Hello,

We sell toys online and want to add a remote-controlled humanoid robot for children from about eight. It should glide across the floor, turn on the spot and shuffle as if it walks. It should talk and light its eyes. It should also raise its right arm from hanging to above level, and fire five suction darts from that arm, one at a time. We plan 100,000 a year.

Our toys travel as single parcels. Most returns are for snapped arms, trim that has come off, and batteries that arrive flat. A child will force the arms, and that mustn't break anything. The arms should otherwise stay where they're put, with the darts loaded. Coloured details must not rub off. The boxed toy must survive a 1 m drop.

Standing still with its arms down, it may be at most 370 mm high, 310 mm wide and 140 mm deep, and it must weigh less than 1 kg. We want at least 0.2 m/s on a hard floor or short carpet, and 40 minutes of driving on one charge. It should stay up on a 5 degree ramp.

Some things come from our range. The battery is a 4.8 V, 700 mAh NiMH pack of 58 x 51 x 15 mm and 80 g, with a keyed JST RCY plug; it's unplugged for charging. The handset sends infrared at 38 kHz. The darts are 63 mm long and weigh 2 g, with a 6 mm shaft that has three lengthwise flutes. They should fly 4 m. Pencils and sticks must not arm the launcher.

The toy has to pass EN 71-1 and EN 62115. The battery may be reached only with a tool, and no fastener may come loose when it's opened.

Regards

## Design

**What the limits ask for**

I size everything at the full 1 kg. Besides rolling, three loads matter: the raised right arm, the weight that comes down through the legs, and whatever a child does to the arms. The last has no upper limit, so every arm joint has to slip before it breaks.

**Walking without hip motors**

Real steps need a motor at each hip as well as something to turn with. Two foot motors at 0.35 A and about 0.1 A of electronics draw 0.8 A, so 700 mAh lasts 52 minutes. Two more motors of that size bring it to 1.5 A and 28 minutes, under the 40 asked for. So the hips get no motor. Each foot drives its own wheels: both forward gives the glide, opposite ways the turn, and alternate pulses swing the legs for the shuffle.

For 0.2 m/s on 24 mm wheels, a 9,000 rpm motor may be geared down 56:1 at most. Four stages of 2.5, 2.6, 2.8 and 2.8 give 51:1 and 0.22 m/s. With 1 mN m at the motor and 80 % passed on, the axle gets 0.04 N m, or 3.3 N at the tyre. Short carpet takes about 1.5 N for the whole toy. When the motor stalls, the axle sees 0.12 N m, which is 19 N on the last wheel's teeth and about 50 MPa at their roots. That is too near the yield of acetal, so the last pair is glass-filled nylon. The faster gears stay acetal.

A parallel link in each leg, 20 mm ahead of hip and ankle, keeps the sole flat and the torso upright. A rocker in the pelvis makes the legs swing in opposite directions, so the body can't swing forward or back over both at once. The weight tends to push the legs apart, at 1 kg x 9.81 x 0.12 m = 1.2 N m per radian. Two springs of about 6 N/mm act 10.5 mm from the pivot of the rocker, which turns 1.18 times as far as the legs, and bring back 1.8. So the legs don't slide apart.

Rollers at toe and heel stop the foot from tipping. The heel's roller sits 1 mm off the floor, so that the tyres keep their load. Ribs under the ankle stand on the gearcase, and the weight goes to the axle without passing through the sole.

**An arm that lifts, holds and gives way**

The right arm weighs about 0.13 kg, centred 75 mm from the shoulder. With 10 g of darts at 130 mm it needs 0.11 N m when level. I use the same motor as in the feet, with a worm of 40:1 and spur stages of 4.2 and 3.4, 571:1 in all. If 32 % of the torque gets through, that leaves 0.18 N m at 95 degrees a second. A spur train of this ratio would take five stages, and with the power off only friction in motor and gears would hold the arm. The worm holds the arm without a brake.

A worm that holds is also one that a child can break. So the output gear drives the arm through eight 45 degree ridges, pressed together by a 17 N spring. I expect them to slip near 0.25 N m. The left arm swings from the rocker through a rod, and its slit crank snaps round a hexagon when forced. Spread and elbows are set by hand and held by squeezed O-rings. A loaded launcher asks about 0.06 N m of its elbow, and I estimate that the rings hold 0.13.

**Five darts, one small motor**

A single barrel that cocks itself would have to pull up to 8 N over 25 mm. On a 12.5 mm crank that peaks near 0.07 N m, and the small gear motor that fits here is rated at 0.04. So the child does the cocking: pushing a dart home drives a plunger back until a catch holds it. The five barrels are fixed on a 26 mm circle, and a cam with one lobe trips the catches in turn. The catches lean on the breech cap's rim, not on the cam, so armed catches don't brake it. A small switch counts the steps.

Each firing spring stores ½ x 0.31 x (26² - 1²) N mm, about 0.1 J. If 60 % of that reaches a 2 g dart, it leaves at 8 m/s.

Three keys in each barrel fit the dart's flutes and leave 3.4 mm between them. A thicker round stick stops at the keys. A thinner one, pushed in along the middle, slides into the plunger's 3.6 mm bore and pushes nothing.

**Shells in pairs**

At 100,000 a year the plastic pieces are injection moulded. Torso, pelvis, head and limbs are pairs of ABS shells with 1.5 mm walls and about 1 degree of draft, parted where the mechanism has to be laid in. A one-piece leg couldn't take in link, foot and wires. Snap hooks would close faster, but they can spring open in a drop and often break when a repairer opens them. I use screws, and 56 of them are the same 2.6 x 8 mm tapping screw.

The blue and dark details are separate mouldings in their own colour, mostly cemented on pegs or in recesses, because paint would rub off. Most gears, the legs' links and the catches are acetal, which runs well on steel pins. The worm wheel and the shoulder's gearbox are nylon. The wheels' axles are sawn from 3 mm hexagon bar, so wheel and gear need no key.

**Power and wires**

The pack lies in a bay of 58.6 x 52 mm in the back, with its plug on top where fingers can lift it out. The cover hooks in with two tabs and closes with one screw, which an O-ring keeps in place. A slide switch rated at 3 A cuts the whole supply, so the toy can't drain the pack in the parcel while it's switched off. Behind it come a resettable fuse, and a smaller one for each of the three large motors. The feet's thin pairs of wire run along the hips' axes. The opening in each hip crank is 7 x 5 mm, so that a finished plug passes through.

**Putting it together**

Gearboxes come first, then feet, legs and pelvis. Arms and head are built beside them. The torso's front lies face down and takes lamp, board, head, left arm, lower body, and the shoulder gearbox with the right arm. Whatever has wires is plugged in as it's laid down. The back goes on last with four screws, and the bands are cemented after that. They end at the torso's seam, so a repairer can still open it.

**Check against the brief**

- Size: met. It stands 330 mm high, about 278 wide over the shields and 124 deep from left fist to battery cover.
- Mass: met on estimate. My first budget is 800 g, and adding up the pieces gives nearer 900. To be weighed.
- Speed: 0.22 m/s by calculation on a hard floor. That's only a tenth above the target, so it's to be tested with a half-empty pack, and on carpet.
- Driving time: met by calculation, 52 minutes.
- Ramp: 5 degrees should hold. With the centre of mass about 175 mm up and no farther back than the hips, it tips backwards near 7 degrees. To be tested.
- Right arm: met on estimate. It lifts to 110 degrees, with 0.18 N m against the 0.11 that it needs.
- Holding and slipping of the arms: not met in two points; the rest is to be tested, since it depends on friction. The left shoulder can be reset by hand only in steps of 60 degrees, from one pair of the hexagon's flats to the next. So it doesn't stay wherever it's put: are these steps enough for you? At the end stops of the spread and of the right shoulder nothing slips, nor at the elbows' while the upper arm is held, so there the stops take a child's whole pull. Before release they must be made to yield before anything breaks and let the arm be pushed back, with room and slack in the launcher's wires beyond them, and be tried out. The right shoulder must then also bear being turned round and round without tearing those wires or spoiling its limit switches.
- Dart range: to be tested. 8 m/s gives 6.5 m at 45 degrees without drag.
- One dart at a time: the cam's lobe spans 44 degrees and the catches stand 72 apart, so it can't lift two at once. That each catch lets go is to be tested.
- Foreign objects: not met. The keys stop a pencil, but a blunt 2 mm stick along the barrel's wall reaches 3.2 mm from the axis and the plunger's mouth only 2.7, so the stick lands on the rim and can arm the launcher. So can a flat stick of 5 x 1 mm, which passes beside a key but is too wide for the plunger's bore. Before release, keys and plunger must be changed so that no stick that passes the keys can push the plunger, and be tried with thin and flat sticks. The model still lacks this change, and those to the arms' end stops, the launcher's wires and the right shoulder.
- Coloured details: they can't rub off, since the colour goes right through. The hold of the cement is to be tested.
- Speech, eyes and handset: a speaker sits under the collar, and a board in the head carries two lamps and a 38 kHz receiver. To be tested, as are turn and shuffle.
- Battery access, captive screw and full cut-off: met. The pack still loses some charge by itself in storage, so flat arrivals stay an open point: how long do you store the toys, and are the pack's cells a low self-discharge type?
- 1 m parcel drop, EN 71-1 and EN 62115: to be tested.

Some weak spots remain. Lifting a catch takes an estimated 0.03 to 0.05 N m, and the cam's motor is rated at 0.04, so a shot can ask a quarter more than that for a moment; the motor stalls near 0.1. If the measured torque is higher than estimated, the cam's lobe needs flatter flanks. Foot moves are timed, not measured, so the robot will drift off a straight line. Some inside corners of torso back, pelvis, head and feet are still sharp, and a hard drop will find them first, so they must be rounded before the drop test. The moulds for upper arm backs, inner thighs and toe inserts shut off at under 2 degrees in places and want hardened inserts there.

design.py (build123d, millimetres) builds the pieces and their assembly, and ends with product, the parts list, where each made piece names the folder of its shop programs. Its other words: bodies: what moves as one, the first standing still; joins: how the copies of a body hold; joints: a tree, each at 0 in the pose drawn; holds_by: the pair that keeps a setting, or hand, or load; stops: copies that meet at the end of a range; loops: pins that close a linkage; couples: gears, screws, belts and cables; rolls: how it runs on the floor; springs: their two ends; cables: drawn only; order: each copy with the way it comes from, and how far; show: about six seconds of the product at work; along: threaded on before the wire is fixed; bends: pressed aside as the other moves; yearly: how many are made in a year; spec: the ratings, loads, sizes and flows of such a product; turn: leaves its place by turning; drives: what moves each axis; tools: tool points with their payload. Part 1 of 5:

FILE: design.py
"""Defenders a remote-controlled toy humanoid with a dart launcher in its right forearm.

It faces -y and its left side is +x. Torso, head and pelvis are drawn where they stand, legs and feet as the upright left leg, upper arms
about the shoulder's pivot and forearms about the elbow. Nearly every piece is an injection moulding; each limb is a pair of screwed shells.
"""

import math
from functools import cache

from build123d import *


# ---------------------------------------------------------------- sizes
WALL = 1.5
DRAFT = 1.0  # degrees
CORNER_R, ROOT_R, STEP_R = WALL / 2, 0.5, 0.4  # inside the corners between walls, at the roots of ribs and bosses, and under the torso's steps
SHARP = 40  # faces that turn by more degrees than this meet in a corner
TRIM_GAP = 0.15  # behind bands, straps and inserts
CURVE = -1  # in an outline, in place of a radius: the corner only steers a curve

STRIDE = 3
SWING = {"left": 17, "right": 0}
SPREAD = {"left": 5, "right": 3}
ELBOW_BEND = 15

# Axes
SEAM_Y = 4  # torso and pelvis part here
SHOULDER_X, SHOULDER_Z = 93, 259
ELBOW_X, ELBOW_Y, ELBOW_Z = 6, -11, -34  # from the shoulder's pivot
FOREARM_Y = 13.5  # the forearm's middle lies this far behind the elbow
HIP_Y, HIP_Z, ANKLE_Z = 13, 162, 42
THIGH_X, SHIN_X, FOOT_X = 42, 46, 47.5  # where each pair of shells parts

# Torso. A row is: height, from, to, depth, fullness, fall of the row with depth.
BELLY = {
    "front": [(195, -37, 37, 39.5, 0.6, -0.02), (203, -43, 43, 42.5, 0.6, 0), (213, -49, 49, 47.5, 0.6, 0), (224, -54, 54, 52, 0.6, 0), (238, -56, 56, 55, 0.6, 0)],
    "back": [(195, -37, 37, 24, 0.62, -0.02), (203, -43, 43, 25, 0.62, 0), (213, -49, 49, 26, 0.62, 0), (224, -54, 54, 26.5, 0.62, 0), (238, -56, 56, 27, 0.62, 0)],
}
TRUNK = {
    "front": [(208, -51, 51, 50, 0.6, 0), (220, -58, 58, 55.5, 0.6, 0), (233, -61, 61, 59, 0.6, 0.02), (255, -62, 62, 60.5, 0.6, 0.1), (276, -60, 60, 60, 0.6, 0.2),
              (285, -56, 56, 59.5, 0.58, 0.23), (289, -50, 50, 59, 0.56, 0.24)],
    "back": [(208, -51, 51, 29, 0.66, 0), (220, -58, 58, 30.5, 0.66, 0), (233, -61, 61, 31, 0.68, 0), (255, -62, 62, 31.5, 0.7, 0.01), (276, -60, 60, 31.5, 0.68, 0.012),
             (285, -56, 56, 31, 0.64, 0.012), (289, -50, 50, 30, 0.58, 0.012)],
}
TIERS = {"front": [(230, 213), (218, 205), (208, 198)], "back": [(226, 213), (217, 205), (209, 198)]}  # lower edges of trunk, blue band and grey band: in the middle, at the sides
BAND_RISE = {"blue": 3.0, "grey": 1.6}
BARREL = [(44, 28, 0), (52, 32.5, CURVE), (61, 34.7, CURVE), (66.5, 33.3, 0), (73, 26.5, 0)]  # the shoulder's outline: x, radius
CHEST = [(-69, 205, 290, 49, 0.6, 0, 238), (-54, 205, 293, 54, 0.6, 0, 238), (-30, 205, 301, 60, 0.6, 0, 243), (0, 205, 306, 63, 0.6, 0, 246),
         (30, 205, 301, 60, 0.6, 0, 243), (54, 205, 293, 54, 0.6, 0, 238), (69, 205, 290, 49, 0.6, 0, 238)]
CHEST_PLATE = [(26, 244, CURVE), (54, 227), (65.5, 233, 2), (64.5, 279, 2), (55, 287), (40, 267, CURVE)]
CHEST_PANEL = [(26, 247.5, CURVE), (54, 231), (62, 235.5, 1), (61, 277.5, 1), (56, 282), (42, 264, CURVE)]
CHEST_BUTTON = ((54, -48, 267), (0.36, -0.85, 0.38), 7.5)  # middle of its face, the way it looks, radius
PACK_BACK = 55.5  # depth of the back housing
BACKPACK = [(203, -0.04, [(18, 0), (17, 32), (13, 41)]), (222, -0.02, [(37, 0), (36, 46), (32.5, 52.5)]), (240, 0, [(46, 0), (44.5, 48), (39.5, PACK_BACK)]),
            (271, 0, [(46, 0), (44.5, 48), (39.5, PACK_BACK)]),
            (282, 0.02, [(39, 0), (38, 47), (33, 54.5)]), (288.5, 0.04, [(34, 0), (33, 38), (29, 44)])]
BACK_PAD = [(40, 231), (57, 234, 3), (60, 253), (57, 272, 3), (40, 276)]
BACK_BUTTONS = [((50, 39, z), (0.45, 0.89, 0), 6) for z in (245, 262)]

# Pelvis
PELVIS = {
    "front": [(138, -25, 25, 12, 0.7, -0.03), (142, -28, 28, 22, 0.7, 0), (151, -33, 33, 30, 0.68, 0), (166, -38, 38, 36, 0.64, 0), (181, -41, 41, 40.5, 0.6, 0),
              (190, -42.5, 42.5, 43, 0.6, 0), (194.8, -41, 41, 42, 0.6, 0.02)],
    "back": [(138, -25, 25, 8, 0.7, -0.03), (142, -28, 28, 16, 0.7, 0), (151, -33, 33, 23, 0.68, 0), (166, -38, 38, 28, 0.64, 0), (181, -41, 41, 29.5, 0.62, 0),
             (190, -42.5, 42.5, 29.5, 0.62, 0), (194.8, -41, 41, 28, 0.62, 0.02)],
}
CROTCH = 19.5
PELVIS_OUTLINE = [(CROTCH, 130), (CROTCH, 174, 12), (40, 186.6, 3), (50, 187), (50, 200)]

# Head
HEAD_Y, EAR_Z = 1, 312.5
FACE = [(289, 0, [(18, 0), (15, 21), (7, 31), (0, 33)]), (296.5, 0, [(21, 0), (20, 22), (9, 33), (0, 36)]), (302, 0, [(21, 0), (19.5, 21), (9, 30), (0, 32.5)]),
        (314, 0, [(21, 0), (17.5, 22), (11, 26.5), (0, 28.5)]), (327, 0.03, [(17.5, 0), (14.5, 16), (10, 18.5), (0, 19.5)]),
        (330, 0.06, [(14, 0), (12, 11), (8, 13.5), (0, 14.5)])]
HELMET = [(296, -0.03, [(17, 0), (14, 6), (8, 10)]), (303, 0, [(21, 0), (18, 8), (10, 14.5)]), (314, 0, [(21, 0), (18, 8), (10, 15)]),
          (327, 0.02, [(17.5, 0), (15.5, 8), (10, 14.5)]), (330, 0.02, [(14, 0), (13, 8), (9, 14)])]
CREST = [(8, 14, 322, 329.5), (20, 13.5, 325, 329.3), (31, 9.5, 327, 329.1), (36, 4, 327.7, 329)]  # depth, half width, underside, top
VISOR = [(0, 302), (8, 298), (17, 302), (13.5, 313), (0, 311.5)]
VISOR_FLANGE = [(0, 300.3), (6.6, 297), (9.6, 297), (17.4, 300.7), (17.4, 302.2), (13.4, 314.6), (0, 313.1)]  # behind the face
EAR_D, EAR_X = 27, 21.3
COLLAR = [(281, 49.5, 45), (292.5, 42, 39)]  # foot and rim: height, half width, half depth
COLLAR_Y, COLLAR_TILT = -11, 12

# Arms
RING_D, RING_X = 48, 79
SHIELD_R, SHIELD_WALL = 44, 1.25
SHIELD = [(43.8, 3.5), (43.3, 11, CURVE), (22, 20.5, CURVE), (0, 20.6)]  # radius, height
SHIELD_AT, SHIELD_TILT = (8, 0, 18), 40
ARM_HALF = 16.5
UPPER_ARM = [(-6.5, ELBOW_Z - 5.2), (19, ELBOW_Z - 5.2), (19.5, -25), (24, -22, 2), (24, -7, 4), (11, 10, 6), (-10, 10, 9.5), (-10, -18, 1), (-6.5, -20)]
ARMOUR_RIM = [(11.5, 1), (13.7, 1), (20.6, -19.6), (23.3, -19.6), (23.3, -21.6), (19, -22.6)]
ARM_GROOVE, ARM_DIMPLE = -31.5, (15.2, -25.5)
ARM_ROLL_AT = (-14.9, 2.2)  # a ribbed roll behind the arm: its height, and how far its axis lies inside
ARM_ROLL = [(0, -6), (5, -5.8), (5.4, -5), (5.4, -1), (4.7, -0.7), (4.7, 0.5), (5.2, 0.8), (5.2, 3.2), (4.7, 3.5), (4.7, 4.7), (5.4, 5), (5.4, 9), (5, 9.8), (0, 10)]
FOREARM_TOP = -6.5
LAUNCHER = [(-80, -0.02, [(24, 0), (23.5, 9), (12, 19.5)]), (-77, 0, [(26.5, 0), (26, 10.5), (13, 22)]), (-62, 0, [(26.5, 0), (26, 10.5), (13, 22)]),
            (-60.5, 0, [(26, 0), (25.5, 9.5), (12, 21.5)]),
            (-12, 0, [(26, 0), (25.5, 9.5), (12, 21.5)]), (FOREARM_TOP, 0.02, [(21, 0), (20.5, 8), (11, 18)])]
LAUNCHER_BLOCK = [(-31, -0.03, [(19, 0), (18.5, 20), (13, 25.5)]), (-29, -0.03, [(19.5, 0), (19, 21), (13.5, 27)]), (-14, 0, [(19.5, 0), (19, 21), (13.5, 27)]),
                  (FOREARM_TOP - 0.5, 0.03, [(17, 0), (16.5, 17), (12, 21)])]
MUZZLE_D, MUZZLE_TIP = 41, -94
FOREARM = [(-67, -17, 17, 16, 0.68, -0.03), (-64, -19.5, 19.5, 18.5, 0.68, 0), (-55, -20, 20, 19, 0.68, 0), (-35, -21.5, 22.5, 21.5, 0.68, 0),
           (-12, -22, 24.5, 23, 0.68, 0), (6, -22, 25, 23.3, 0.68, 0)]
FIST = [(-11, -67.3), (13, -67.3), (17, -70), (17, -82), (12, -85), (9, -91, 2), (-6, -91, 2), (-10, -85), (-15, -79, 2)]
FIST_HALF, GRIP, GRIP_SIDE = 12, (3, -79), 6
FIST_ROOM_R = 2.5  # of the corners inside the fist

# Legs
THIGH = {
    "outer": [(112, -16, 14, 14, 0.6, 0), (126, -20, 21, 18, 0.6, 0), (138, -22, 24.5, 19.5, 0.62, 0), (152, -23, 25.5, 20, 0.62, 0), (166, -21.5, 24.5, 19.5, 0.62, 0),
              (175, -17, 21, 16, 0.6, 0.02), (181, -10, 14, 10, 0.58, 0.04), (183, -5, 9, 5, 0.56, 0.06)],
    "inner": [(112, -16, 14, 14, 0.6, 0), (126, -20, 21, 18.5, 0.6, 0), (138, -22, 24.5, 20, 0.64, 0), (152, -23, 25.5, 20.5, 0.7, 0), (166, -21.5, 24.5, 20, 0.7, 0.02),
              (175, -17, 21, 16.5, 0.64, 0.13), (181, -10, 14, 10, 0.58, 0.22), (183, -5, 9, 5, 0.56, 0.27)],
}
KNEE_Y, KNEE_Z, KNEE_R, THIGH_SEAM = -2, 113, 10, 153
THIGH_EDGE = [(-30, 115), (-13.5, 115), (-10, 125, CURVE), (7, 125, CURVE), (12, 120), (30, 128), (30, 190), (-30, 190)]
TONGUE = [(-14.5, 93.5), (15, 93.5), (13.5, 112), (13.5, 133), (-14.5, 133)]
TONGUE_HALF = 11
SHIN = {
    "outer": [(32, -16.5, 43, 29.5, (0.6, 0.64), 0), (56, -17, 39, 26.5, (0.6, 0.64), 0), (80, -18, 30, 22.5, (0.6, 0.64), 0), (102, -18.5, 22, 19.5, 0.66, 0),
              (109, -18.3, 19.5, 17.5, 0.68, 0.02)],
    "inner": [(32, -16.5, 43, 28, (0.6, 0.64), 0), (56, -17, 39, 26, (0.6, 0.64), 0), (80, -18, 30, 23.5, (0.6, 0.64), 0), (102, -18.5, 22, 22.5, 0.66, 0),
              (109, -18.3, 19.5, 21.5, 0.68, 0.02)],
}
SHIN_EDGE = [(-30, 49.4), (-5, 49.8, CURVE), (3, 37), (24, 37), (34, 48, CURVE), (50, 51), (50, 120), (-30, 120)]
KNEE_PAD = [(-14, 87), (-22.3, 88.5, 1), (-22.3, 104, 3), (-20.5, 114, 1), (-16.8, 114.5), (-16.8, 108), (-14, 106)]
CALF = [(16, 55), (48, 55), (36, 93), (16, 92, CURVE)]
DISC_Y, DISC_D = 16, 24
DISC_Z, DISC_TOP, CAP_D, CAP_DEPTH = {"outer": 46, "inner": 41}, {"outer": 33.5, "inner": 32}, 14, 1.2
STRAP = [(-30, 49), (-6, 48, CURVE), (7, 41), (25, 41), (34, 49.6, CURVE), (50, 51.6), (50, 59.5), (34, 56, CURVE), (24, 48), (8, 49), (-6, 56.5, CURVE), (-30, 58)]
STRAP_RISE, SOLE_Z, ANKLE_FACE = 1.2, 2.5, 21.5
FOOT_SKIRT = [(SOLE_Z, -55, 52, 32, (0.6, 0.7), -0.02, 0), (10, -55, 52, 32, (0.6, 0.7), 0, 0), (16, -54, 51, 31, (0.6, 0.7), 0, 0),
              (18.5, -51, 48, 28, (0.6, 0.7), 0.03, 0)]
FOOT_DOME = [(12, -54, 50, 30, (0.62, 0.7), 0, 0), (20, -52, 48.5, 28.8, (0.62, 0.7), 0, 0), (27, -46, 46.5, 26.5, (0.6, 0.7), 0, 2),
             (33, -36, 44, 24, (0.6, 0.68), 0, 4), (39, -20.5, 40, 21, (0.6, 0.66), 0, 7), (44, -12.5, 32, 18, (0.62, 0.64), 0, 8),
             (49, -10.5, 22, 14, (0.66, 0.62), 0.02, 7)]
TOE_BUTTON = ((16, -43.8, 23.4), (0.58, -0.66, 0.47), 6)
TOE_INSERT = [(-24.5, 42), (-35, 29, CURVE), (-20, 21.5, CURVE), (-1, 23.5), (-0.7, 25), (-7, 35.5, CURVE), (-20, 43.5)]
TOE_PEGS = [(-19, 31), (-9, 28)]
HEEL = [(20, 17), (56, 17), (56, 29), (38, 29, CURVE)]

# Fastenings. A screw's place is: u, v, and how far inside the posts' half the two bosses meet.
SCREW_D, SCREW_LENGTH, SCREW_HEAD = 2.6, 8, (4.9, 2.16)  # tapping screw for plastics
LONG_SCREW, WASHER_HEAD = 12, (7, 0.6)  # the hips take longer ones, and the arm rod turns on two with a shoulder and a washer head
PILOT_D, CLEAR_D, POST_D, SPIGOT_D = 2.1, 2.8, 5.4, 4.2
WELL_D, WELL_BORE, WELL_FLOOR = 7.8, 5.4, 2.5
BOSS_DRAFT, LEAST_DRAFT, SHUT_OFF = 0.7, 0.55, 3.2  # the last at the edges of deep notches
VESTIGE = 0.5  # the most that a trimmed gate stands proud
NOTCH_DRAFT = 4.2  # of notches in a wall that runs along the pull, so that the steel shuts at about 3 degrees beside them
PEG_D, GLUE_PLAY = 3, 0.1  # trim is cemented on pegs
PIN_D, GEAR_PIN_D, PIN_GRIP, RUN = 3, 2, 0.03, 0.2  # steel pins, their interference, and the play of moulded pivots
PINS = {"Foot gear pin": (GEAR_PIN_D, 14), "Roller pin": (GEAR_PIN_D, 16), "Shoulder gear pin": (GEAR_PIN_D, 28), "Idler pin": (GEAR_PIN_D, 16), "Link pin": (PIN_D, 20),
        "Hip pin": (PIN_D, 24), "Rocker pin": (PIN_D, 36), "Ankle pin": (PIN_D, 50), "Elbow pin": (PIN_D, 20)}
LEAD_IN = 0.3  # at the mouths of bores
TORSO_SCREWS = [(hand * u, v, joint) for hand in (1, -1) for u, v, joint in ((47, 279.8, 14), (42, 223, 22))]
PELVIS_SCREWS = [(25, 187.5, 16), (-25, 187.5, 16), (0, 166, 18)]
HEAD_SCREW = (0, 317, 13)
UPPER_ARM_SCREWS = [(4, -22, -6), (13, -4.5, -6)]
LAUNCHER_SCREWS = [(hand * u, v, joint) for hand in (1, -1) for u, v, joint in ((16.5, -13.5, 0), (21.8, -72.5, 0))]
FOREARM_SCREWS = [(-12, -17, 0), (7, -48, 0)]
FIST_SCREWS = [(-6, -73, 0)]
THIGH_SCREWS = [(-14.5, 147, 0), (17, 147, 0)]
SHIN_SCREWS = [(-12.6, 102, 0), (15.5, 102, 0), (-11.8, 59, 0), (30, 61, 0)]
FOOT_SCREWS = [(-46, 13, 0), (45, 15, 0)]

# Inside the torso
DECK_Z, DECK_FALL = TRUNK["front"][-1][0], {side: rows[-1][5] for side, rows in TRUNK.items()}
WAIST_Z, WAIST_NECK = BELLY["front"][0][0], (14, {"front": 19, "back": 17})  # half width and depths of the pelvis's neck
RING_RIB_X = 67.2  # the shoulder rings bear on these ribs
TORSO_GATE, GATE_RELIEF = 30, (5, 3)  # both shells are gated under the floor, at this x; a notch of this width and depth in the pelvis clears each vestige
BAND_PEGS = {("front", "blue"): [(-22, 222.5), (22, 222.5)], ("front", "grey"): [(-20, 212), (20, 212)], ("back", "blue"): [(40, 212.5)], ("back", "grey"): [(34, 206.5)]}
WAIST_INSERT = [(-25, 196.8), (0, 195.4, CURVE), (25, 196.8), (25, 198.2), (0, 206.5, CURVE), (-25, 198.2)]
WAIST_PEGS, WAIST_PEG_D = [(-8, 199.4), (8, 199.4)], 2
CHEST_EYE, LAMP, LAMP_SEAT = (0, 248.5), (3, 3.8, 5.16), 57.8  # a 3 mm lamp: its dome, flange and height; the flange rests at this depth
PACK = (58, 15, 51)  # four AA cells (IEC HR6, 14.5 x 50.5) side by side, with their tabs and sleeve
BAY_Z, BAY_FLOOR = 251.5, 35.3
SOCKET, PLUG, PLUG_DEPTH = (6.6, 4, 19), (5.2, 2.7, 14), 7  # JST RCY, on flying leads; the pair lies on the pack, where fingers lift it out
PLUG_AT, LEAD_AT, LEAD_WAY = (16.5, 241), (32.7, 252.5), (4.4, 7)  # the socket passes the hole, and its lead is knotted behind the slot
BAY_X, BAY_HALF = PACK[0] / 2 + 0.3, PACK[2] / 2 + 0.5  # half the bay's width and height
BAY = [(-BAY_X, BAY_Z - BAY_HALF, 1), (BAY_X, BAY_Z - BAY_HALF, 1), (BAY_X, 245.5, 2.5), (36.5, 245.5, 1), (36.5, 268, 1), (BAY_X, 268, 2.5),
       (BAY_X, BAY_Z + BAY_HALF, 1), (-BAY_X, BAY_Z + BAY_HALF, 1)]
COVER = [(-30.5, 224, 1.5), (30.5, 224, 1.5), (31, 233), (37.5, 235, 1), (38.3, 241), (38.3, 269.8, 1), (31, 271.5), (30.5, 279, 2), (-30.5, 279, 2)]
COVER_WALL, COVER_SCREW, COVER_WELL = 1.5, (33.5, 239), (53.4, 54.8)  # the last: underside and top of the floor that the screw bears on
COVER_TABS, COVER_RING = (250.5, 265), (2, 1)  # heights of the two tabs; an O-ring keeps the screw in the cover
VENTS, WINDOW = [(33.6 + 2.5 * (k % 2), 247 + 1.9 * k) for k in range(5)], (35, 264.5)
SWITCH_AT, SWITCH, SWITCH_TOP, SWITCH_TRAVEL = (-39.3, 246.5), (6.7, 12.7, 6.4), 48, 3
SPEAKER_POLAR, SPEAKER_D, SPEAKER_HEIGHT, SPEAKER_SEAT = (29, 320), 23, 4.5, 0.6  # under the collar, seen from the neck
BOARD, BOARD_AT, BOARD_Y = (50, 52, 1.2), (11, 242), -28.6
BOARD_HOLES = [(-21, -22), (21, 22), (-21, 22), (21, -22)]  # the first two take screws
BOARD_PLUGS = {"battery": (13.4, -21.7), "left": (-13.5, -21.7), "right": (-4, -21.7), "shoulder": (5.5, -21.7), "limits": (21, 6.5), "launcher": (12, 21.7),
               "speaker": (-21.3, -12), "head": (-0.5, 21.7), "lamp": (-21.3, 8.5)}
# Only the three bridges' sockets, which are wired alike, take each other's plugs; all others differ in series or poles
PLUG_SERIES = {**dict.fromkeys(BOARD_PLUGS, "JST PH"), "battery": "JST XH", "head": "JST ZH", "lamp": "JST ZH", "speaker": "Molex PicoBlade"}
PLUG_PITCH, PLUG_TURN = {"JST XH": 2.5, "JST PH": 2, "JST ZH": 1.5, "Molex PicoBlade": 1.25}, {"limits": 90, "speaker": -90, "lamp": -90}
NECK, NECK_FOOT, NECK_WAIST = (14, 6), 15.4, 11.2  # the neck post's section, and its width beside and in the torso's roof
HEAD_BOARD, HEAD_BOARD_Z, HEAD_WIRES, HEAD_PITCH = (29, 23, 1.0), 310.5, (0, -9.3), 3.6
HEAD_FLOOR = HELMET[0][0]

# Hips and rocker
HIP_DISC = [(-13, 146, 13), (SEAM_Y, 145), (24.5, 148, 12.5), (24.5, 173.8, 12.5), (SEAM_Y, 175), (-13, 174, 13)]
TRUNNION_D, TRUNNION_COLLAR, HIP_POST = 18, 22, (1, 149.5)
PLATE_X, PLATE_WALL, HIP_FACE_X = 15.5, 2, 21
# The upper body's centre of mass lies between hip and link, so its weight takes up the play of both.
LINK_Y, LEG = -7, (HIP_Z - ANKLE_Z) / math.cos(math.radians(STRIDE))
LINK_SECTION, LINK_CRANK = (8, 6.4), (5, 12)  # the link is cranked past the shin's screws: how far, and over what length
HIP_RANGE = 10
CRANK, CRANK_WEB, HIP_SCREWS = 15, 3, (5.6, -5.6)  # the screws stand above and below the axis
PLUG_WAY = (7, 5)  # a foot's plug passes through trunnion and crank
ROCKER_AT, ROCKER_ARM, ROCKER_TAIL, ROCKER_HALF = (HIP_Y - CRANK, 185), 12.7, 10.5, 2
STUD_D, EYE_D, ROD_THICK, LINK_X = 5, 8.4, 3, 9.1
ROD_SHOULDER = ROD_THICK + 2 * RUN
ROD_FACE = ROCKER_HALF + ROD_SHOULDER  # the arm rod lies on the right of the rocker, and the heads of its screws start here
LINK_BOSS, LINK_BOSS_X, HIP_PIN_X = (7, 13), 44, 32  # the hip plate's boss carries the pin close to the leg link
DOG = (5, 3)  # width and depth of the dogs between crank and thigh
CENTRING = {"wire": 1.0, "outer": 6.6, "active_coils": 9.5, "free_length": 25.5, "fitted_length": 22}
SPRING_SEAT, SPRING_LIFT = 2.5, 0.15
ARM_CRANK, ARM_REST = 7.7, 11  # the left arm swings about this angle
CRANK_TUBE, JAW_ROOT, FORK_X = (15.6, 11.6), 27, 12  # the tube's diameter and bore at the jaws' root

# Gears. A stage is: module, teeth of the pinion, teeth of the wheel.
SHIFT, BACKLASH, GEAR_PLAY = 0.35, 0.06, 0.05
GATE_AT, IDLER_GATE_AT = (4.1, 0), (6.5, 0)  # a compound gear's gate is sunk in its face, outside the track of what that face runs on
MOTOR = (20.1, 15.1, 25)  # 130 size, with a 2 mm shaft
MOTOR_NOSE, MOTOR_TAIL, MOTOR_SHAFT, MOTOR_STUB = (6.15, 1.6), (10, 2.3), 9.4, 3.6  # the shaft stands out in front and behind
CAN_EDGE = 1  # radius at the ends of motors and cells
MOTOR_BORE, GEAR_BORE = 1.95, GEAR_PIN_D + 0.1  # of what is pressed on the shaft, and of what runs on a pin

# Foot drive
WHEEL_D, RIM_D, WHEEL_WIDTH, WHEEL_X, WHEEL_HUB = 24, 19, 4.6, 19, (5.6, 2.5)
TYRE_EDGE, RIDGE = 0.9, (2.75, 0.8)  # a ridge round the rim keeps the tyre on: its place and height
AXLE_Y, AXLE_AF = 14, 3
FOOT_STAGES = [(0.5, 10, 25), (0.5, 10, 26), (0.5, 10, 28), (0.5, 10, 28)]  # from the axle to the motor, 51 : 1
FOOT_TRAIN = [112, 165, 195, 198]  # the way from each shaft to the next
GEAR_X, GEAR_STEP, GEAR_WIDTH, PINION_WIDTH, GEAR_FLOAT = 5.7, 2.7, 2, 3.3, 0.15  # the wheels pass each other 0.7 apart, clear of the gates' vestiges
THRUST_PEG = (2.2, 2.1)  # the third gear's face runs on it: its distance from the pin, and its diameter
CASE_X, CASE_FLOOR, LID_X, LID_WALL, PIN_FLOOR = 3, 2.2, 16.7, 2.1, 0.85
CASE_TOP, FIN_TOP, SEAT_X = 32.4, 25.3, 10  # the foot stands on the case's top, and on a fin over the far wheel's bearing
FOOT_CASE = [(-22.5, 9, 3), (-2, 6.2), (5, 6.2), (8, 3.3), (20, 3.3), (23, 8, 3), (23, 28, 4), (18, CASE_TOP, 4), (-9.5, CASE_TOP, 8), (-22.5, 21, 3)]
CASE_SCREW, CASE_PEGS = (-2, 11), [(17.5, 27.3), (-12, 11)]
ROLLER_D, ROLLER_WIDTH, HEEL_LIFT = 10, 7, 1  # the heel's roller is lifted, so that the driven wheels always carry weight
ROLLERS = {"toe": (-40.5, ROLLER_D / 2), "heel": (41.5, ROLLER_D / 2 + HEEL_LIFT)}

# Shoulder drive; its x is counted outward from the middle of the body
DRIVE_X, DRIVE_LID, DRIVE_CASE = 26, 9.2, 21.5  # its parting, and the depth of each half
WORM_MODULE, WORM_D, WORM_TEETH, WORM_LENGTH, WORM_PHASE = 0.5, 6, 40, 13, 170
ARM_STAGES = [(0.8, 10, 34), (0.5, 10, 42)]  # with the worm, 571 : 1
WORM_WHEEL_AT, WORM_WHEEL_WIDTH, MOTOR_FACE_Y, WORM_START = (-21.4, 253.6), 3.8, -11, 2.5
DRIVE_OUTLINE = [(-31.5, 233, 3), (-12, 228.5, 5), (24, 228.5, 4), (24, 262, 8), (13, 275.9, 8), (-27, 276.3, 6), (-35, 263, 6)]
DRIVE_SCREWS = [(-27.3, 268.6, 0), (20, 246.5, 0)]
DRIVE_TONGUES = {"front": (-33.3, -39.5, 256), "back": (23, 30, 240)}  # root, tip, height
WHEEL_X2, OUTPUT_X, OUTPUT_WIDTH = 35, 39, 4
CLUTCH = {"wire": 1.1, "outer": 11, "active_coils": 4, "free_length": 18.5, "fitted_length": 14}  # slips near 0.25 N m; the spindle keeps it clear of the idler
CLUTCH_PLATE = (13, 2.5)
CLUTCH_TEETH, SPINDLE_D, HEX_AF, HEX_X = 8, 7.6, 9, (48, 57)
FINGER_R, FINGER_ANGLE, LIFT = 13, 260, (-4, 110)
LUG, OVERRUN = (15.5, 19.6, 4.4), 4  # the ring's lug meets the torso this many degrees past each end of the lift
LEAF_SWITCH, LEAF = (8, 4, 5), (11, 0.3, 3)

# Arms' pivots
HUB_DISC, HUB_STUB, AXLE_D, PADDLE = (20.5, -13.8, -11.7), (7, 10, 8), 8, (8.2, 6.5, 2.2)
WIRE_HOLE, LAUNCHER_WAY = (5, -14), (1.1, 11.5, -16.2, -11.2)  # the launcher's plug passes through the ring
SPREAD_RANGE, ELBOW_RANGE = 30, 60
SPREAD_RING, ELBOW_RING, SQUEEZE = (12, 2), (5, 2), 0.2  # O-rings that hold each setting
ELBOW_AXLE, ELBOW_SEAT, GLAND = 5.4, 8.4, 2.6  # the ring is squeezed by a quarter, in a gland of this width
ELBOW_LINK_HALF, ELBOW_RIB, ELBOW_BARREL, ELBOW_NECK = 5, (5.3, 9.2), 3.7, 8.5
BRIDGE_Z, SHIELD_POSTS = 9.5, [(-13, 0), (13, 0)]
FORK_INSIDE, FORK_WALL = ARM_HALF + 0.3, 2.2

WIRE_D, SUPPLY_D = 0.9, 1.2  # 28 and 24 AWG

# Launcher; heights are counted from the barrels' mouths
# A dart's 6 mm shaft has three flutes, which pass the keys in the barrel. A thicker rod stops at the keys; a thinner one goes through the plunger, and can't arm it.
BARRELS, BARREL_CIRCLE, BORE = 5, 26, 6.4
KEY, KEY_Z = (1.7, 1.3), (3, 18.7)  # radius of a key's edge and its width; where it starts and ends
BARREL_ANGLES = [90 + 360 / BARRELS * k for k in range(BARRELS)]
BLOCK_PLATE, BREECH, CAP_WALL = (25.5, 28), 66.5, 2
PLUNGER, FIN, STROKE = (19, 31), (4.4, 17.2, 18.7, 37, 40), 25  # fin: width, radius, radius of its barb, start and end of the barb
PLUNGER_BORE, GUIDE = 3.6, (3.3, 16.5)  # its split mouth grips the dart's tail; a pin on the breech cap enters it, and keeps the barb under its hook
CATCH, HOOK_R = (4.4, 18.9, 20.2, 74), 17.3  # width, inner and outer radius, top
CAP_R, CAM_CLEAR = CATCH[1] + 0.1, 0.3  # the catches lean on the breech cap's rim, and only the cam's lobe touches them
CRADLE = (18.4, 25.5, 1, 0.1)  # two ribs hold that rim, and so the cam at its counter: inner and outer edge, thickness, play
FIRING = {"wire": 0.5, "outer": 6.1, "active_coils": 11.5, "free_length": 36.5, "fitted_length": BREECH - PLUNGER[1]}
CAP_POSTS = [(14.3, 54), (14.3, 198), (14.3, 342)]  # radius, angle
DUCT = (21.9, 25, 1.3, 78)  # it leads the motor's wires past the cam: inner and outer radius, half width, top
CAM, CAM_LIFT, CAM_REST = (69.2, 74, 79), 2.4, 54
GEAR_MOTOR, GEAR_MOTOR_HOLES = (12, 10, 24), 9  # N20

# ---------------------------------------------------------------- shapes that the pieces share
def slope(degrees):
    return math.tan(math.radians(degrees))


def polar(radius, degrees, centre=(0, 0)):
    return (centre[0] + radius * math.cos(math.radians(degrees)), centre[1] + radius * math.sin(math.radians(degrees)))


def flipped(outline):
    return [(-p[0], *p[1:]) for p in reversed(outline)]


def symmetric(outline):
    """The whole outline from its right half."""
    return outline + [p for p in flipped(outline) if p[0]]


def oblong(u0, u1, v0, v1, radius=0):
    return [(u0, v0, radius), (u1, v0, radius), (u1, v1, radius), (u0, v1, radius)]


def inset(outline, by):
    """The outline moved inward all round; corner radii follow."""
    corners = [Vector(*p[:2]) for p in outline]
    sense = math.copysign(1, sum(a.cross(b).Z for a, b in zip(corners, corners[1:] + corners[:1])))
    moved = []
    for i, here in enumerate(corners):
        come, go = (here - corners[i - 1]).normalized(), (corners[(i + 1) % len(corners)] - here).normalized()
        there = here + Vector(-come.Y - go.Y, come.X + go.X) * (sense * by / (1 + come.dot(go)))
        radius = outline[i][2] if len(outline[i]) > 2 else 0
        moved.append((there.X, there.Y, max(radius - by * math.copysign(1, sense * come.cross(go).Z), 0.15) if radius > 0 else radius))
    return moved


def contour(outline, place):
    """A closed wire through corners (u, v) or (u, v, radius); place(u, v) puts them in space."""
    corners, radii = [place(*p[:2]) for p in outline], [p[2] if len(p) > 2 else 0 for p in outline]
    turns = []
    for i, (here, radius) in enumerate(zip(corners, radii)):
        j = (i + 1) % len(corners)
        if radius == CURVE:
            a, b = ((here + corners[k]) / 2 if radii[k] == CURVE else corners[k] for k in (i - 1, j))
            turns.append((a, Edge.make_bezier(a, here, b), b))
        elif radius:
            back, on = (corners[i - 1] - here).normalized(), (corners[j] - here).normalized()
            half = math.radians(back.get_angle(on)) / 2
            a, b = here + back * (radius / math.tan(half)), here + on * (radius / math.tan(half))
            turns.append((a, Edge.make_three_point_arc(a, here + (back + on).normalized() * (radius / math.sin(half) - radius), b), b))
        else:
            turns.append((here, None, here))
    edges = []
    for (_, bend, end), (start, _, _) in zip(turns, turns[1:] + turns[:1]):
        edges += [bend] * bool(bend) + ([Edge.make_line(end, start)] if (end - start).length > 1e-6 else [])
    return Wire(edges)


def smoothed(rows, count):
    """Rows at even steps, on curves that pass through the given ones and never overshoot them."""
    steps = [math.hypot(b[0] - a[0], max(abs(q - p) for p, q in zip(a[1:4], b[1:4]))) for a, b in zip(rows, rows[1:])]
    rates = [[(q - p) / h for p, q in zip(a, b)] for a, b, h in zip(rows, rows[1:], steps)]
    slopes = [rates[0], *([2 * p * q / (p + q) if p * q > 0 else 0 for p, q in zip(a, b)] for a, b in zip(rates, rates[1:])), rates[-1]]
    out = []
    for i in range(count):
        s, k = i * sum(steps) / (count - 1), 0
        while k < len(steps) - 1 and s > steps[k]:
            s, k = s - steps[k], k + 1
        t, h = s / steps[k], steps[k]
        out.append([(1 + 2 * t) * (1 - t) ** 2 * a + t * (1 - t) ** 2 * h * p + t * t * (3 - 2 * t) * b + t * t * (t - 1) * h * q
                    for a, b, p, q in zip(rows[k], rows[k + 1], slopes[k], slopes[k + 1])])
    return out


def turned(profile, origin=(0, 0, 0), axis=(0, 0, 1), seam=None):
    """A solid of revolution from corners (radius, height) or (radius, height, corner radius)."""
    plane = Plane(origin, x_dir=seam, z_dir=axis)
    return Solid.revolve(Face(contour(profile, lambda r, h: plane.from_local_coords((r, 0, h)))), 360, Axis(origin, axis))


def gathered(result):
    solids = result.solids()
    return solids[0] if len(solids) == 1 else Compound(list(solids))


def fused(first, *others):
    return gathered(first.fuse(*others)) if others else first


def less(whole, *tools):
    return gathered(whole.cut(*tools))


def common(a, b):
    return gathered(a.intersect(b))


def corners(solid, sense, where=lambda point: True, longer=0):
    """The sharp edges of a solid, its outside corners (sense 1) or its inside ones (-1), that lie from end to end where the test says."""
    borders = {}
    for face in solid.faces():
        for edge in face.edges():
            borders.setdefault(edge, []).append((face, edge))
    sharp = ShapeList()
    for (face, edge), (other, _) in (pair for pair in borders.values() if len(pair) == 2):
        if edge.length > longer and all(where(edge @ along) for along in (0, 0.5, 1)):
            first, second = face.normal_at(edge @ 0.5), other.normal_at(edge @ 0.5)
            if first.get_angle(second) > SHARP and sense * first.cross(second).dot(edge % 0.5) > 0:
                sharp.append(edge)
    return sharp


def join(*solids):
    add(list(solids))


def cut(*solids):
    add(list(solids), mode=Mode.SUBTRACT)


class Half:
    """One side of a mould's parting plane. w runs out of the plane along the pull; u and v are the two other axes in the order x, y, z."""

    def __init__(self, axis, sign, parting=0):
        self.axis, self.sign, self.parting = "XYZ".index(axis), sign, parting
        self.pull = self.at(0, 0, 1) - self.at(0, 0, 0)

    def at(self, u, v, w=0):
        point = [u, v]
        point.insert(self.axis, self.parting + self.sign * w)
        return Vector(*point)

    def pad(self, outline, w0, w1, draft=DRAFT, true_at=None):
        """A prism that narrows along the pull (widens, if draft is negative); the outline holds at w0, or at true_at."""
        level = w0 if true_at is None else true_at
        return Solid.make_loft([contour(inset(outline, (w - level) * slope(draft)), lambda u, v: self.at(u, v, w)) for w in (w0, w1)], ruled=True)

    def peg(self, spot, diameter, w0, w1, draft=0):
        """A round pin or hole, of this diameter at w0."""
        plane, far = Plane(self.at(*spot, w0), z_dir=self.pull * math.copysign(1, w1 - w0)), diameter / 2 - (w1 - w0) * slope(draft)
        return Solid.make_cone(diameter / 2, far, abs(w1 - w0), plane) if draft else Solid.make_cylinder(diameter / 2, abs(w1 - w0), plane)

    def tube(self, spot, outer, bore, w0, w1=70):
        """A hollow boss whose wall thickens from its tip at w0 toward its root."""
        grown = abs(w1 - w0) * slope(DRAFT)
        return turned([(bore / 2, w0), (outer / 2, w0), (outer / 2 + grown, w1), (bore / 2 - grown, w1)], self.at(*spot), self.pull)

    def depth(self, solid, spot):
        """How far the solid reaches along the pull at that spot."""
        start = self.at(*spot)
        return max((point - start).dot(self.pull) for point, _ in solid.find_intersection_points(Axis(start, self.pull)))

    def seat(self, spot, w):
        """The place of a screw or pin that stands on this spot and looks along the pull."""
        return Location(Plane(self.at(*spot, w), x_dir=self.at(1, 0) - self.at(0, 0), z_dir=self.pull))

    def rib(self, outline, w0=-3, w1=70):
        """A rib that stands from the wall to w0; it is taken out of the room inside a shell."""
        return self.pad(outline, w0, w1, -BOSS_DRAFT, max(w0, 0))

    def above(self, solid, level=0):
        return less(solid, self.pad(oblong(-400, 400, -400, 400), level - 100, level, 0))

    def eased(self, room, radius=CORNER_R, beyond=0):
        """The room or cutter with those of its corners rounded that lie this far along the pull or farther."""
        edges = [edge for edge in corners(room, 1) if (edge @ 0.5 - self.at(0, 0)).dot(self.pull) > beyond + 0.01] if radius else []
        return room.fillet(radius, edges) if edges else room

    def post(self, spot, diameter, w0, w1, draft, radius=ROOT_R):
        """A peg that stands on a flat wall at w0, with the round at its root; the round ends a hair inside the wall."""
        near, far, foot = diameter / 2, diameter / 2 - (w1 - w0) * slope(draft), w0 - 0.02
        return turned([(0, foot - 0.3), (near + radius, foot - 0.3), (near + radius, foot), (near, foot, radius), (far, w1), (0, w1)], self.at(*spot), self.pull,
                      self.at(1, 0) - self.at(0, 0))

    def hull(self, rows, wall=0, ends=(True, True), across=False, level=None):
        """A smooth half body through rows (v, u0, u1, depth, fullness, fall, crest); with wall, the room inside it or, if negative, a larger body.
        ends: which are closed. across: the rows follow u in place of v."""
        rows = [[*r[:4], *(r[4] if isinstance(r[4], tuple) else (r[4], r[4])), r[5], r[6] if len(r) > 6 else (r[1] + r[2]) / 2] for r in rows]
        rows = smoothed(rows, 2 * len(rows) + 1)
        near = [(rows[max(k - 1, 0)], rows[min(k + 1, len(rows) - 1)]) for k in range(len(rows))]
        moved = []
        for row, (a, b) in zip(rows, near):
            steep = [min(math.hypot(1, (b[i] - a[i]) / (b[0] - a[0])), 3.2) for i in (1, 2, 3)]
            moved.append([row[0], row[1] + wall * steep[0], row[2] - wall * steep[1], row[3] - wall * steep[2], *row[4:], max(steep[:2])])
        if wall > 0:
            for way, closed in zip((1, -1), ends):
                moved = moved[::way]
                limit = moved[0][0] + way * (wall if closed else -0.8)
                inside = [r for r in moved[1:] if (r[0] - limit) * way > 0.3 * abs(moved[1][0] - moved[0][0])]
                a, b = moved[-len(inside) - 1], inside[0]
                moved = ([[p + (q - p) * (limit - a[0]) / (b[0] - a[0]) for p, q in zip(a, b)]] + inside)[::way]
        under, sections = 2 if wall > 0 else 1, []
        for v, u0, u1, depth, full0, full1, fall, crest, steep in moved:
            place = (lambda u, w: self.at(v - fall * w, u, w)) if across else (lambda u, w: self.at(u, v - fall * w, w))
            quarters = []
            for rim, full in ((u0, full0), (u1, full1)):
                rise = full * (depth + under)
                lean = math.copysign(rise * slope(1.3 * DRAFT) * steep, crest - rim)
                quarters.append([place(rim, -under), place(rim + lean, rise - under), place(crest + (rim - crest) * full, depth), place(crest, depth)])
            sections.append(Wire([Edge.make_bezier(*quarters[0]), Edge.make_bezier(*quarters[1][::-1]), Edge.make_line(quarters[1][0], quarters[0][0])]))
        return self.above(Solid.make_loft(sections), -(wall > 0) if level is None else level)

    def facets(self, levels, wall=0, ends=(True, True)):
        """A faceted half body, the same on both sides, through levels (v, fall, corners (u, w) from the parting to the middle); wall as for hull."""
        sections = []
        for k, (v, fall, corners) in enumerate(levels):
            a, b = levels[max(k - 1, 0)], levels[min(k + 1, len(levels) - 1)]
            steep = min(math.hypot(1, (b[2][-1][1] - a[2][-1][1]) / (b[0] - a[0])), 1.4)
            (u0, _), (u1, w1) = corners[:2]
            outline = inset(symmetric([(u0 + (u0 - u1) * 6 / w1, -6), *corners[1:]]), wall * steep)
            if wall > 0 and k in (0, len(levels) - 1):
                v += (wall if ends[k > 0] else -0.8) * (-1 if k else 1)
            sections.append(contour(outline, lambda u, w: self.at(u, v - fall * w, w)))
        return self.above(Solid.make_loft(sections, ruled=True), -(wall > 0))

    def button(self, centre, facing, radius, flare=0.3, height=9):
        """A round boss on a slanted wall, whose side follows the pull, and the dish in its face."""
        boss = Solid.make_loft([Wire.make_circle(r, Plane(Vector(centre) - self.pull * w, z_dir=facing))
                                for r, w in ((radius + flare * height, height), (radius, 0))], ruled=True)
        return boss, turned([(0, -0.7), (0.78 * radius - 1.3, -0.7), (0.78 * radius + 0.55, 0.3), (0, 0.3)], centre, facing)


FRONT, BACK = Half("Y", -1, SEAM_Y), Half("Y", 1, SEAM_Y)
BODY = {"front": FRONT, "back": BACK}
HEAD = {"front": Half("Y", -1, HEAD_Y), "back": Half("Y", 1, HEAD_Y)}
ARM = {"front": Half("Y", -1, ELBOW_Y), "back": Half("Y", 1, ELBOW_Y)}
CUFF = {"front": Half("Y", -1, FOREARM_Y), "back": Half("Y", 1, FOREARM_Y)}
UP = Half("Z", 1)


def leg_half(side, parting):
    return Half("X", 1 if side == "outer" else -1, parting)


def other_hand(spot):
    return (-spot[0], *spot[1:])


def rod(start, end, diameter):
    start, end = Vector(start), Vector(end)
    return Solid.make_cylinder(diameter / 2, (end - start).length, Plane(start, z_dir=end - start))


def centred(spot, width, height, radius=0):
    return oblong(spot[0] - width / 2, spot[0] + width / 2, spot[1] - height / 2, spot[1] + height / 2, radius)


def hexagon(across_flats):
    return [polar(across_flats / math.sqrt(3), 60 * k) for k in range(6)]


def turn(outline, degrees, centre=(0, 0)):
    """The outline turned about the origin, and then moved to centre."""
    return [(*polar(math.hypot(*p[:2]), degrees + math.degrees(math.atan2(p[1], p[0])), centre), *p[2:]) for p in outline]


def both_ways(axis, outline, depth, draft=DRAFT, parting=0):
    """A plate that is drafted to both sides of its parting."""
    return fused(*(Half(axis, sign, parting).pad(outline, 0, depth, draft) for sign in (1, -1)))


def pilot(half, spot, start, depth):
    """The cored hole that a tapping screw cuts its thread in."""
    return half.peg(spot, PILOT_D, start, start + min(depth, 21), LEAST_DRAFT)


def hollow(half, room, screws=(), heads=False, inner=(), spigots=True):
    """Hollows the shell in hand, and leaves its ribs and bosses (inner) standing. At each screw it gets a post or, on the side of the heads, a well."""
    places = [((u, v), -joint if heads else joint) for u, v, joint in screws]
    across = WELL_D if heads else POST_D
    bosses = [*inner, *(half.peg(spot, across, start or -3, 70, -BOSS_DRAFT) for spot, start in places)]
    cut(less(room, *bosses) if bosses else room)
    stubs = [half.peg(spot, across, start, 0, -BOSS_DRAFT) for spot, start in places if start < 0]
    if heads:
        holes = [turned([(0, start - 1), *[((SPIGOT_D + 0.25) / 2, start - 1), ((SPIGOT_D + 0.25) / 2, start + 1), (CLEAR_D / 2, start + 1)] * spigots,
                         *[(CLEAR_D / 2, start - 1)] * (not spigots),
                         (CLEAR_D / 2, start + WELL_FLOOR), (WELL_BORE / 2, start + WELL_FLOOR), (WELL_BORE / 2 + 60 * slope(BOSS_DRAFT), start + WELL_FLOOR + 60),
                         (0, start + WELL_FLOOR + 60)], half.at(*spot), half.pull) for spot, start in places]
    else:
        stubs += [half.peg(spot, SPIGOT_D, start - 0.9, start) for spot, start in places if spigots]
        holes = [pilot(half, spot, start - 1, half.depth(room, spot) - start + 0.7) for spot, start in places]
    if stubs:
        join(*stubs)
    if holes:
        cut(*holes)


def lead_in(half, spot, bore, mouth, way):
    """The chamfer at the mouth of a bore that goes on along the pull (way 1) or against it (-1)."""
    return half.peg(spot, bore + 2 * LEAD_IN + 0.2, mouth - way * 0.1, mouth + way * (LEAD_IN + 0.1), way * 45)

def screw_seats(half, screws):
    """Where the screws lie in the half that takes their heads."""
    return [half.seat((u, v), WELL_FLOOR - joint) for u, v, joint in screws]


def overlay(half, rows, outer, pegs, peg_d=PEG_D):
    """A piece of trim: what lies of outer above the shell through these rows, with its pegs."""
    under = half.hull(rows, -TRIM_GAP, level=-0.5)
    return less(outer, less(under, *(half.peg(spot, peg_d, half.depth(under, spot) - 3.2, 70) for spot in pegs)))


def peg_holes(half, skin, pegs, peg_d=PEG_D):
    return [half.peg(spot, peg_d + GLUE_PLAY, half.depth(skin, spot) - 8, 70) for spot in pegs]


def gear_face(module, teeth, shift):
    """Involute teeth of 20 degrees, the first along x."""
    pitch, press = module * teeth / 2, math.radians(20)
    base, tip, root = pitch * math.cos(press), pitch + module * (0.95 + shift), pitch - module * (1.25 - shift)

    def half_angle(radius):
        roll = math.acos(min(base / radius, 1))
        return math.degrees((module * (math.pi / 2 + 2 * shift * math.tan(press)) - BACKLASH) / (2 * pitch) + math.tan(press) - press - math.tan(roll) + roll)

    foot, edges = max(base, root), []
    flank = [foot, (foot + tip) / 2, tip]
    for k in range(teeth):
        middle, step = 360 / teeth * k, 360 / teeth
        rising, falling = ([polar(r, middle + way * half_angle(r)) for r in flank[::-way]] for way in (-1, 1))
        edges += [Edge.make_three_point_arc(*rising), Edge.make_line(rising[-1], falling[0]), Edge.make_three_point_arc(*falling)]
        gap = [falling[-1], *[polar(root, middle + half_angle(foot)), polar(root, middle + step - half_angle(foot))] * (foot > root),
               polar(foot, middle + step - half_angle(foot))]
        edges += [Edge.make_line(a, b) for a, b in zip(gap, gap[1:])]
    return Face(Wire(edges))


def centres(stage):
    module, pinion, wheel = stage
    return module * (pinion + wheel) / 2 + GEAR_PLAY


def bearing_to(a, b):
    return math.degrees(math.atan2(b[1] - a[1], b[0] - a[0]))


def meshed(stage, wheel_angle, way):
    """The angle at which a pinion, which lies that way from its wheel, meshes with it."""
    _, pinion, wheel = stage
    return way + 180 - (180 - wheel * (way - wheel_angle)) / pinion


def knee_point(a, from_a, b, from_b, side):
    """The point at these distances from a and b, to the left (1) or right (-1) of the way from a to b."""
    apart = math.dist(a, b)
    return polar(from_a, bearing_to(a, b) + side * math.degrees(math.acos((from_a**2 + apart**2 - from_b**2) / (2 * from_a * apart))), a)


# ---------------------------------------------------------------- places that follow from the sizes, as (y, z)
HIP, SHOULDER, AXLE = (HIP_Y, HIP_Z), (SEAM_Y, SHOULDER_Z), (AXLE_Y, WHEEL_D / 2)
FOOT_SHAFTS, FOOT_ANGLES = [AXLE], [0]
for stage, way in zip(FOOT_STAGES, FOOT_TRAIN):
    FOOT_SHAFTS.append(polar(centres(stage), way, FOOT_SHAFTS[-1]))
    FOOT_ANGLES.append(meshed(stage, FOOT_ANGLES[-1], way))
IDLER_AT = knee_point(SHOULDER, centres(ARM_STAGES[0]), WORM_WHEEL_AT, centres(ARM_STAGES[1]), -1)
PIN_ENDS = {spot: PINS[name][1] - DRIVE_CASE + WALL - 0.4 for spot, name in ((WORM_WHEEL_AT, "Shoulder gear pin"), (IDLER_AT, "Idler pin"))}  # how deep in the gearlid
WORM_Z = WORM_WHEEL_AT[1] - (WORM_MODULE * WORM_TEETH + WORM_D) / 2 - GEAR_PLAY
HIP_LINK = math.hypot(ROCKER_ARM, ROCKER_AT[1] - HIP_Z)


def hip_linkage(stride):
    """With the left leg this far back: the pins of cranks and rocker, and the angles of the legs."""
    crank = polar(CRANK, 180 + stride, HIP)
    arm = knee_point(ROCKER_AT, ROCKER_ARM, crank, HIP_LINK, 1)
    far_arm = polar(ROCKER_ARM, bearing_to(arm, ROCKER_AT), ROCKER_AT)
    far_crank = knee_point(HIP, CRANK, far_arm, HIP_LINK, 1)
    return {"left": crank, "right": far_crank}, {"left": arm, "right": far_arm}, {"left": stride, "right": bearing_to(far_crank, HIP)}


CRANK_PIN, ROCKER_PIN, HIP_ANGLE = hip_linkage(STRIDE)
ROCK, HIP_STOP = bearing_to(ROCKER_AT, ROCKER_PIN["left"]), hip_linkage(-HIP_RANGE)[2]["right"]  # the leg that swings back meets its stop
ROD_FOOT, ROD_HEAD = ROCKER_PIN["left"], polar(ARM_CRANK, ARM_REST - SWING["left"], SHOULDER)
DRIVE = {"case": Half("X", -1, -DRIVE_X), "lid": Half("X", 1, -DRIVE_X)}
SHIELD_PLACE = Pos(SHIELD_AT) * Rot(0, SHIELD_TILT, 0)
EYE = (SHIELD_PLACE.inverse() * Pos()).position  # the shoulder's pivot as the shield sees it
BARREL_SPOTS = [polar(BARREL_CIRCLE / 2, angle) for angle in BARREL_ANGLES]
LIMIT_ANGLES = [180 - FINGER_ANGLE - LIFT[0] + 5, 180 - FINGER_ANGLE - LIFT[1] - 5]
LIMIT_R, LUG_ANGLE = FINGER_R + 8.8, 90 - sum(LIFT) / 2
SPEAKER_AT = polar(*SPEAKER_POLAR, (0, SEAM_Y))
NECK_LEDGE = DECK_Z - WALL - DECK_FALL["front"] * NECK[1] / 2 - 0.1
COUNTER_AT = (7.6, FOREARM_Y + 11, MUZZLE_TIP + 78)
BOARD_SPOTS = [(BOARD_AT[0] + u, BOARD_AT[1] + v) for u, v in BOARD_HOLES]
SPRING_MIDDLE, SPRING_Z = polar(ROCKER_TAIL, ROCK - 90, ROCKER_AT)
LEG_ANKLE, FOOT_MOTOR = (HIP_Y, HIP_Z - LEG), FOOT_SHAFTS[-1]
CLUTCH_FOOT = OUTPUT_X - CLUTCH["fitted_length"]
IDLER_ANGLE = meshed(ARM_STAGES[0], 180 - SWING["right"], bearing_to(SHOULDER, IDLER_AT))
WORM_WHEEL_ANGLE = meshed(ARM_STAGES[1], IDLER_ANGLE, bearing_to(IDLER_AT, WORM_WHEEL_AT))


# ---------------------------------------------------------------- skins: each link's outer body; with a wall, the room inside it
def tier(side, k, lift=0):
    """All that lies above the lower edge of the belly's tier k."""
    middle, flank = (z + lift for z in TIERS[side][k])
    return BODY[side].pad(symmetric([(22, middle, CURVE), (50, flank, CURVE), (72, flank - 1), (72, 300)]), -3, 70, true_at=0)


def shoulder_barrel(hand, wall):
    outline = inset([(0, BARREL[0][0]), *((r, x, corner) for x, r, corner in BARREL), (0, BARREL[-1][0] + 2)], wall)
    return turned([(0, outline[0][1]), *outline[1:-1], (0, outline[-1][1])], (0, SEAM_Y, SHOULDER_Z), (hand, 0, 0), (0, 0, 1))


@cache
def backpack(wall=0):
    return BACK.facets(BACKPACK, wall)


@cache
def torso_skin(side, wall=0):
    half, level = BODY[side], -(wall > 0)
    parts = [fused(half.eased(common(half.hull(TRUNK[side], wall), tier(side, 0, wall)), wall / 2), half.eased(half.hull(BELLY[side], wall), wall / 2),
                   *(half.above(shoulder_barrel(hand, wall), level) for hand in (1, -1)))]
    if side == "front":
        plate = [(u, v, max(radius, 1) if radius > 0 else radius) for u, v, radius in inset(symmetric(CHEST_PLATE), wall)]
        parts.append(half.eased(common(half.hull(CHEST, wall + 1.2, across=True, level=level), half.pad(plate, -3, 70, true_at=45)), wall / 2))
        if not wall:
            parts.append(common(half.hull(CHEST, across=True, level=20), half.pad(symmetric(CHEST_PANEL), 10, 70, true_at=45)))
    else:
        parts.append(half.eased(backpack(wall), wall / 2, PACK_BACK - 6))
        parts += [half.eased(common(half.pad(inset(outline, wall), 3, 40, 2), half.facets([(v, 0, [(75, 0), (70, 22), (38, 38)]) for v in (220, 290)], wall)), wall / 2, 3)
                  for outline in (BACK_PAD, flipped(BACK_PAD))]
    return fused(*parts)


@cache
def pelvis_skin(side, wall=0):
    return common(BODY[side].hull(PELVIS[side], wall), BODY[side].pad(inset(symmetric(PELVIS_OUTLINE), wall), -3, 60, true_at=0))


def ear_seat(hand, wall=0):
    return turned([(0, 12), (EAR_D / 2 + 0.5 - wall, 12), (EAR_D / 2 - wall, EAR_X - wall), (0, EAR_X + 0.3 - wall)], (0, HEAD_Y, EAR_Z), (hand, 0, 0), (0, 0, 1))


@cache
def head_skin(side, wall=0):
    half = HEAD[side]
    parts = [half.facets(FACE, wall, (False, True)) if side == "front" else half.facets(HELMET, wall)]
    parts += [half.above(ear_seat(hand, wall), -(wall > 0)) for hand in (1, -1) if side == "back" or not wall]
    if side == "back" and not wall:
        parts.append(Solid.make_loft([contour([(-a, high - 1.1), (-0.6 * a, low), (0.6 * a, low), (a, high - 1.1), (0.8 * a, high), (-0.8 * a, high)], lambda u,
                                              v: half.at(u, v, w)) for w, a, low, high in CREST], ruled=True))
    return fused(*parts)


def collar_cone(rows):
    """A body through tilted ellipses (height, half width, half depth)."""
    return Solid.make_loft([Wire([Edge.make_ellipse(a, b, Plane((0, COLLAR_Y, z), x_dir=(1, 0, 0)).rotated((COLLAR_TILT, 0, 0)))]) for z, a, b in rows], ruled=True)


@cache
def shield_dome(wall=0):
    """The shield about its own axis."""
    outline = inset([(-1, -2), (SHIELD_R + 0.1, -2), *SHIELD, (-1, SHIELD[-1][1])], wall)[2:-1]
    foot = -1 if wall else 0
    return turned([(0, foot), (outline[0][0] + 0.15, foot), outline[0], *outline[1:-1], (0, outline[-1][1])])


@cache
def upper_arm_skin(side, wall=0):
    half, depth = ARM[side], ARM_HALF + ARM[side].sign * -ELBOW_Y
    block = half.pad(inset(UPPER_ARM, wall), -(wall > 0), depth - wall, 0.7, 0)
    plan = [(-15, ELBOW_Y - half.sign * 3), (30, ELBOW_Y - half.sign * 3), (30, ELBOW_Y + half.sign * max(depth - 12, 1)), (11, half.sign * (ARM_HALF + 0.5)),
            (-15, half.sign * (ARM_HALF + 2))]
    block = common(block, UP.pad(inset(plan, wall), -50, 20, 0))
    if side == "front":
        low = ELBOW_Z - 5.3
        block = common(block, Half("X", 1).pad(inset([(0, low), (-ARM_HALF - 0.2, low + 0.1, 5), (-ARM_HALF - 0.2, 20), (0, 20)], wall), -20, 30, 0))
    return block


@cache
def launcher_skin(side, wall=0):
    half = CUFF[side]
    rail = half.pad(inset(oblong(-9.5, 9.5, -78, -20), wall), 12, 24 - wall, 3, 20)
    return fused(*(half.eased(body, wall / 2) for body in (half.facets(LAUNCHER, wall), half.facets(LAUNCHER_BLOCK, wall), rail)))


@cache
def forearm_skin(side, wall=0):
    half = CUFF[side]
    body = half.hull(FOREARM, wall, (True, False))
    if wall:
        return body
    guard = common(half.hull(FOREARM, -0.7), half.pad([(-30, -55), (30, -55), (30, 10), (-30, 10)], -3, 30, true_at=0))
    return common(fused(body, guard), half.pad([(-30, -80), (30, -80), (30, 5), (14, -4, CURVE), (-30, FOREARM_TOP + 1)], -3, 30, true_at=0))


@cache
def fist_skin(side, wall=0):
    half, outline = CUFF[side], [(u, v, FIST_ROOM_R if wall else radius) for u, v, radius in inset(FIST, wall)]
    body = Solid.make_loft([contour(inset(outline, by), lambda u, v: half.at(u, v, w))
                            for by, w in ((0, -(wall > 0)), (0.2, FIST_HALF - 3 - wall / 2), (2.2 - wall / 2, FIST_HALF - wall))], ruled=True)
    return half.eased(body, wall / 2)


@cache
def thigh_skin(side, wall=0):
    half = leg_half(side, THIGH_X)
    rows = [(v - wall * (v > 178), *rest) for v, *rest in THIGH[side]]
    body = common(half.hull(rows, wall), half.pad(inset(THIGH_EDGE, wall), -3, 30, true_at=0))
    tongue = inset([(u, v - 3 * wall * (v < 100)) for u, v in TONGUE], wall)
    return fused(body, half.pad(tongue, -(wall > 0), TONGUE_HALF - wall, 9, 0), *[half.pad(oblong(-14.4, 0, 117, 127), -1, TONGUE_HALF - 2, 9, 0)] * (wall > 0))


@cache
def shin_skin(side, wall=0):
    half = leg_half(side, SHIN_X)
    body = half.hull(SHIN[side], wall, (False, True))
    if wall:
        return fused(body, half.pad(oblong(-20.4, -12, 91, 104), -1, 5.6 - 2 * half.sign, 3))
    calf = common(half.hull(SHIN[side], -0.7), half.pad(CALF, -3, 40, true_at=0))
    return common(fused(body, calf, half.pad(KNEE_PAD, 0, 7.5 - 2 * half.sign, 3)), half.pad(SHIN_EDGE, -3, 40, true_at=0))


@cache
def foot_skin(sign, wall=0):
    half = Half("X", sign)
    return fused(half.hull(FOOT_SKIRT, wall), half.hull(FOOT_DOME, wall))


# ---------------------------------------------------------------- torso
def torso_openings(side):
    """Where shoulder rings, neck post and pelvis pass the shell."""
    half = BODY[side]
    rings = [turned([(0, 60), (RING_D / 2 - 4, 60), (RING_D / 2 - 4, 68.7), (RING_D / 2 + RUN, 68.7), (RING_D / 2 + RUN, 80), (0, 80)], (0, *SHOULDER), (hand, 0, 0),
                    (0, -half.sign, 0)) for hand in (1, -1)]
    flank = turn([(LUG[0] - 3, -LUG[2] / 2), (RING_D / 2, -LUG[2] / 2)], LUG_ANGLE + LIFT[0] - OVERRUN)
    sweep = [(SEAM_Y + u, SHOULDER_Z + v) for u, v in symmetric([*flank, (RING_D / 2, RING_D / 2)])]
    rings[1] = less(rings[1], less(rod((-65, *SHOULDER), (-68.5, *SHOULDER), RING_D), rod((-60, *SHOULDER), (-70, *SHOULDER), 2 * LUG[0] - 0.5),
                                   Half("X", -1).pad(sweep, 60, 70, 0)))  # what stays of the right rib stops the ring's lug
    neck = half.pad(centred((0, DECK_Z), NECK_WAIST + RUN, 10), -1, NECK[1] / 2 + 0.1)
    waist = half.pad(centred((0, WAIST_Z), 2 * WAIST_NECK[0] - RUN, 7), -1, WAIST_NECK[1][side] + 0.1, SHUT_OFF, WAIST_NECK[1][side])
    return [*rings, neck, waist]
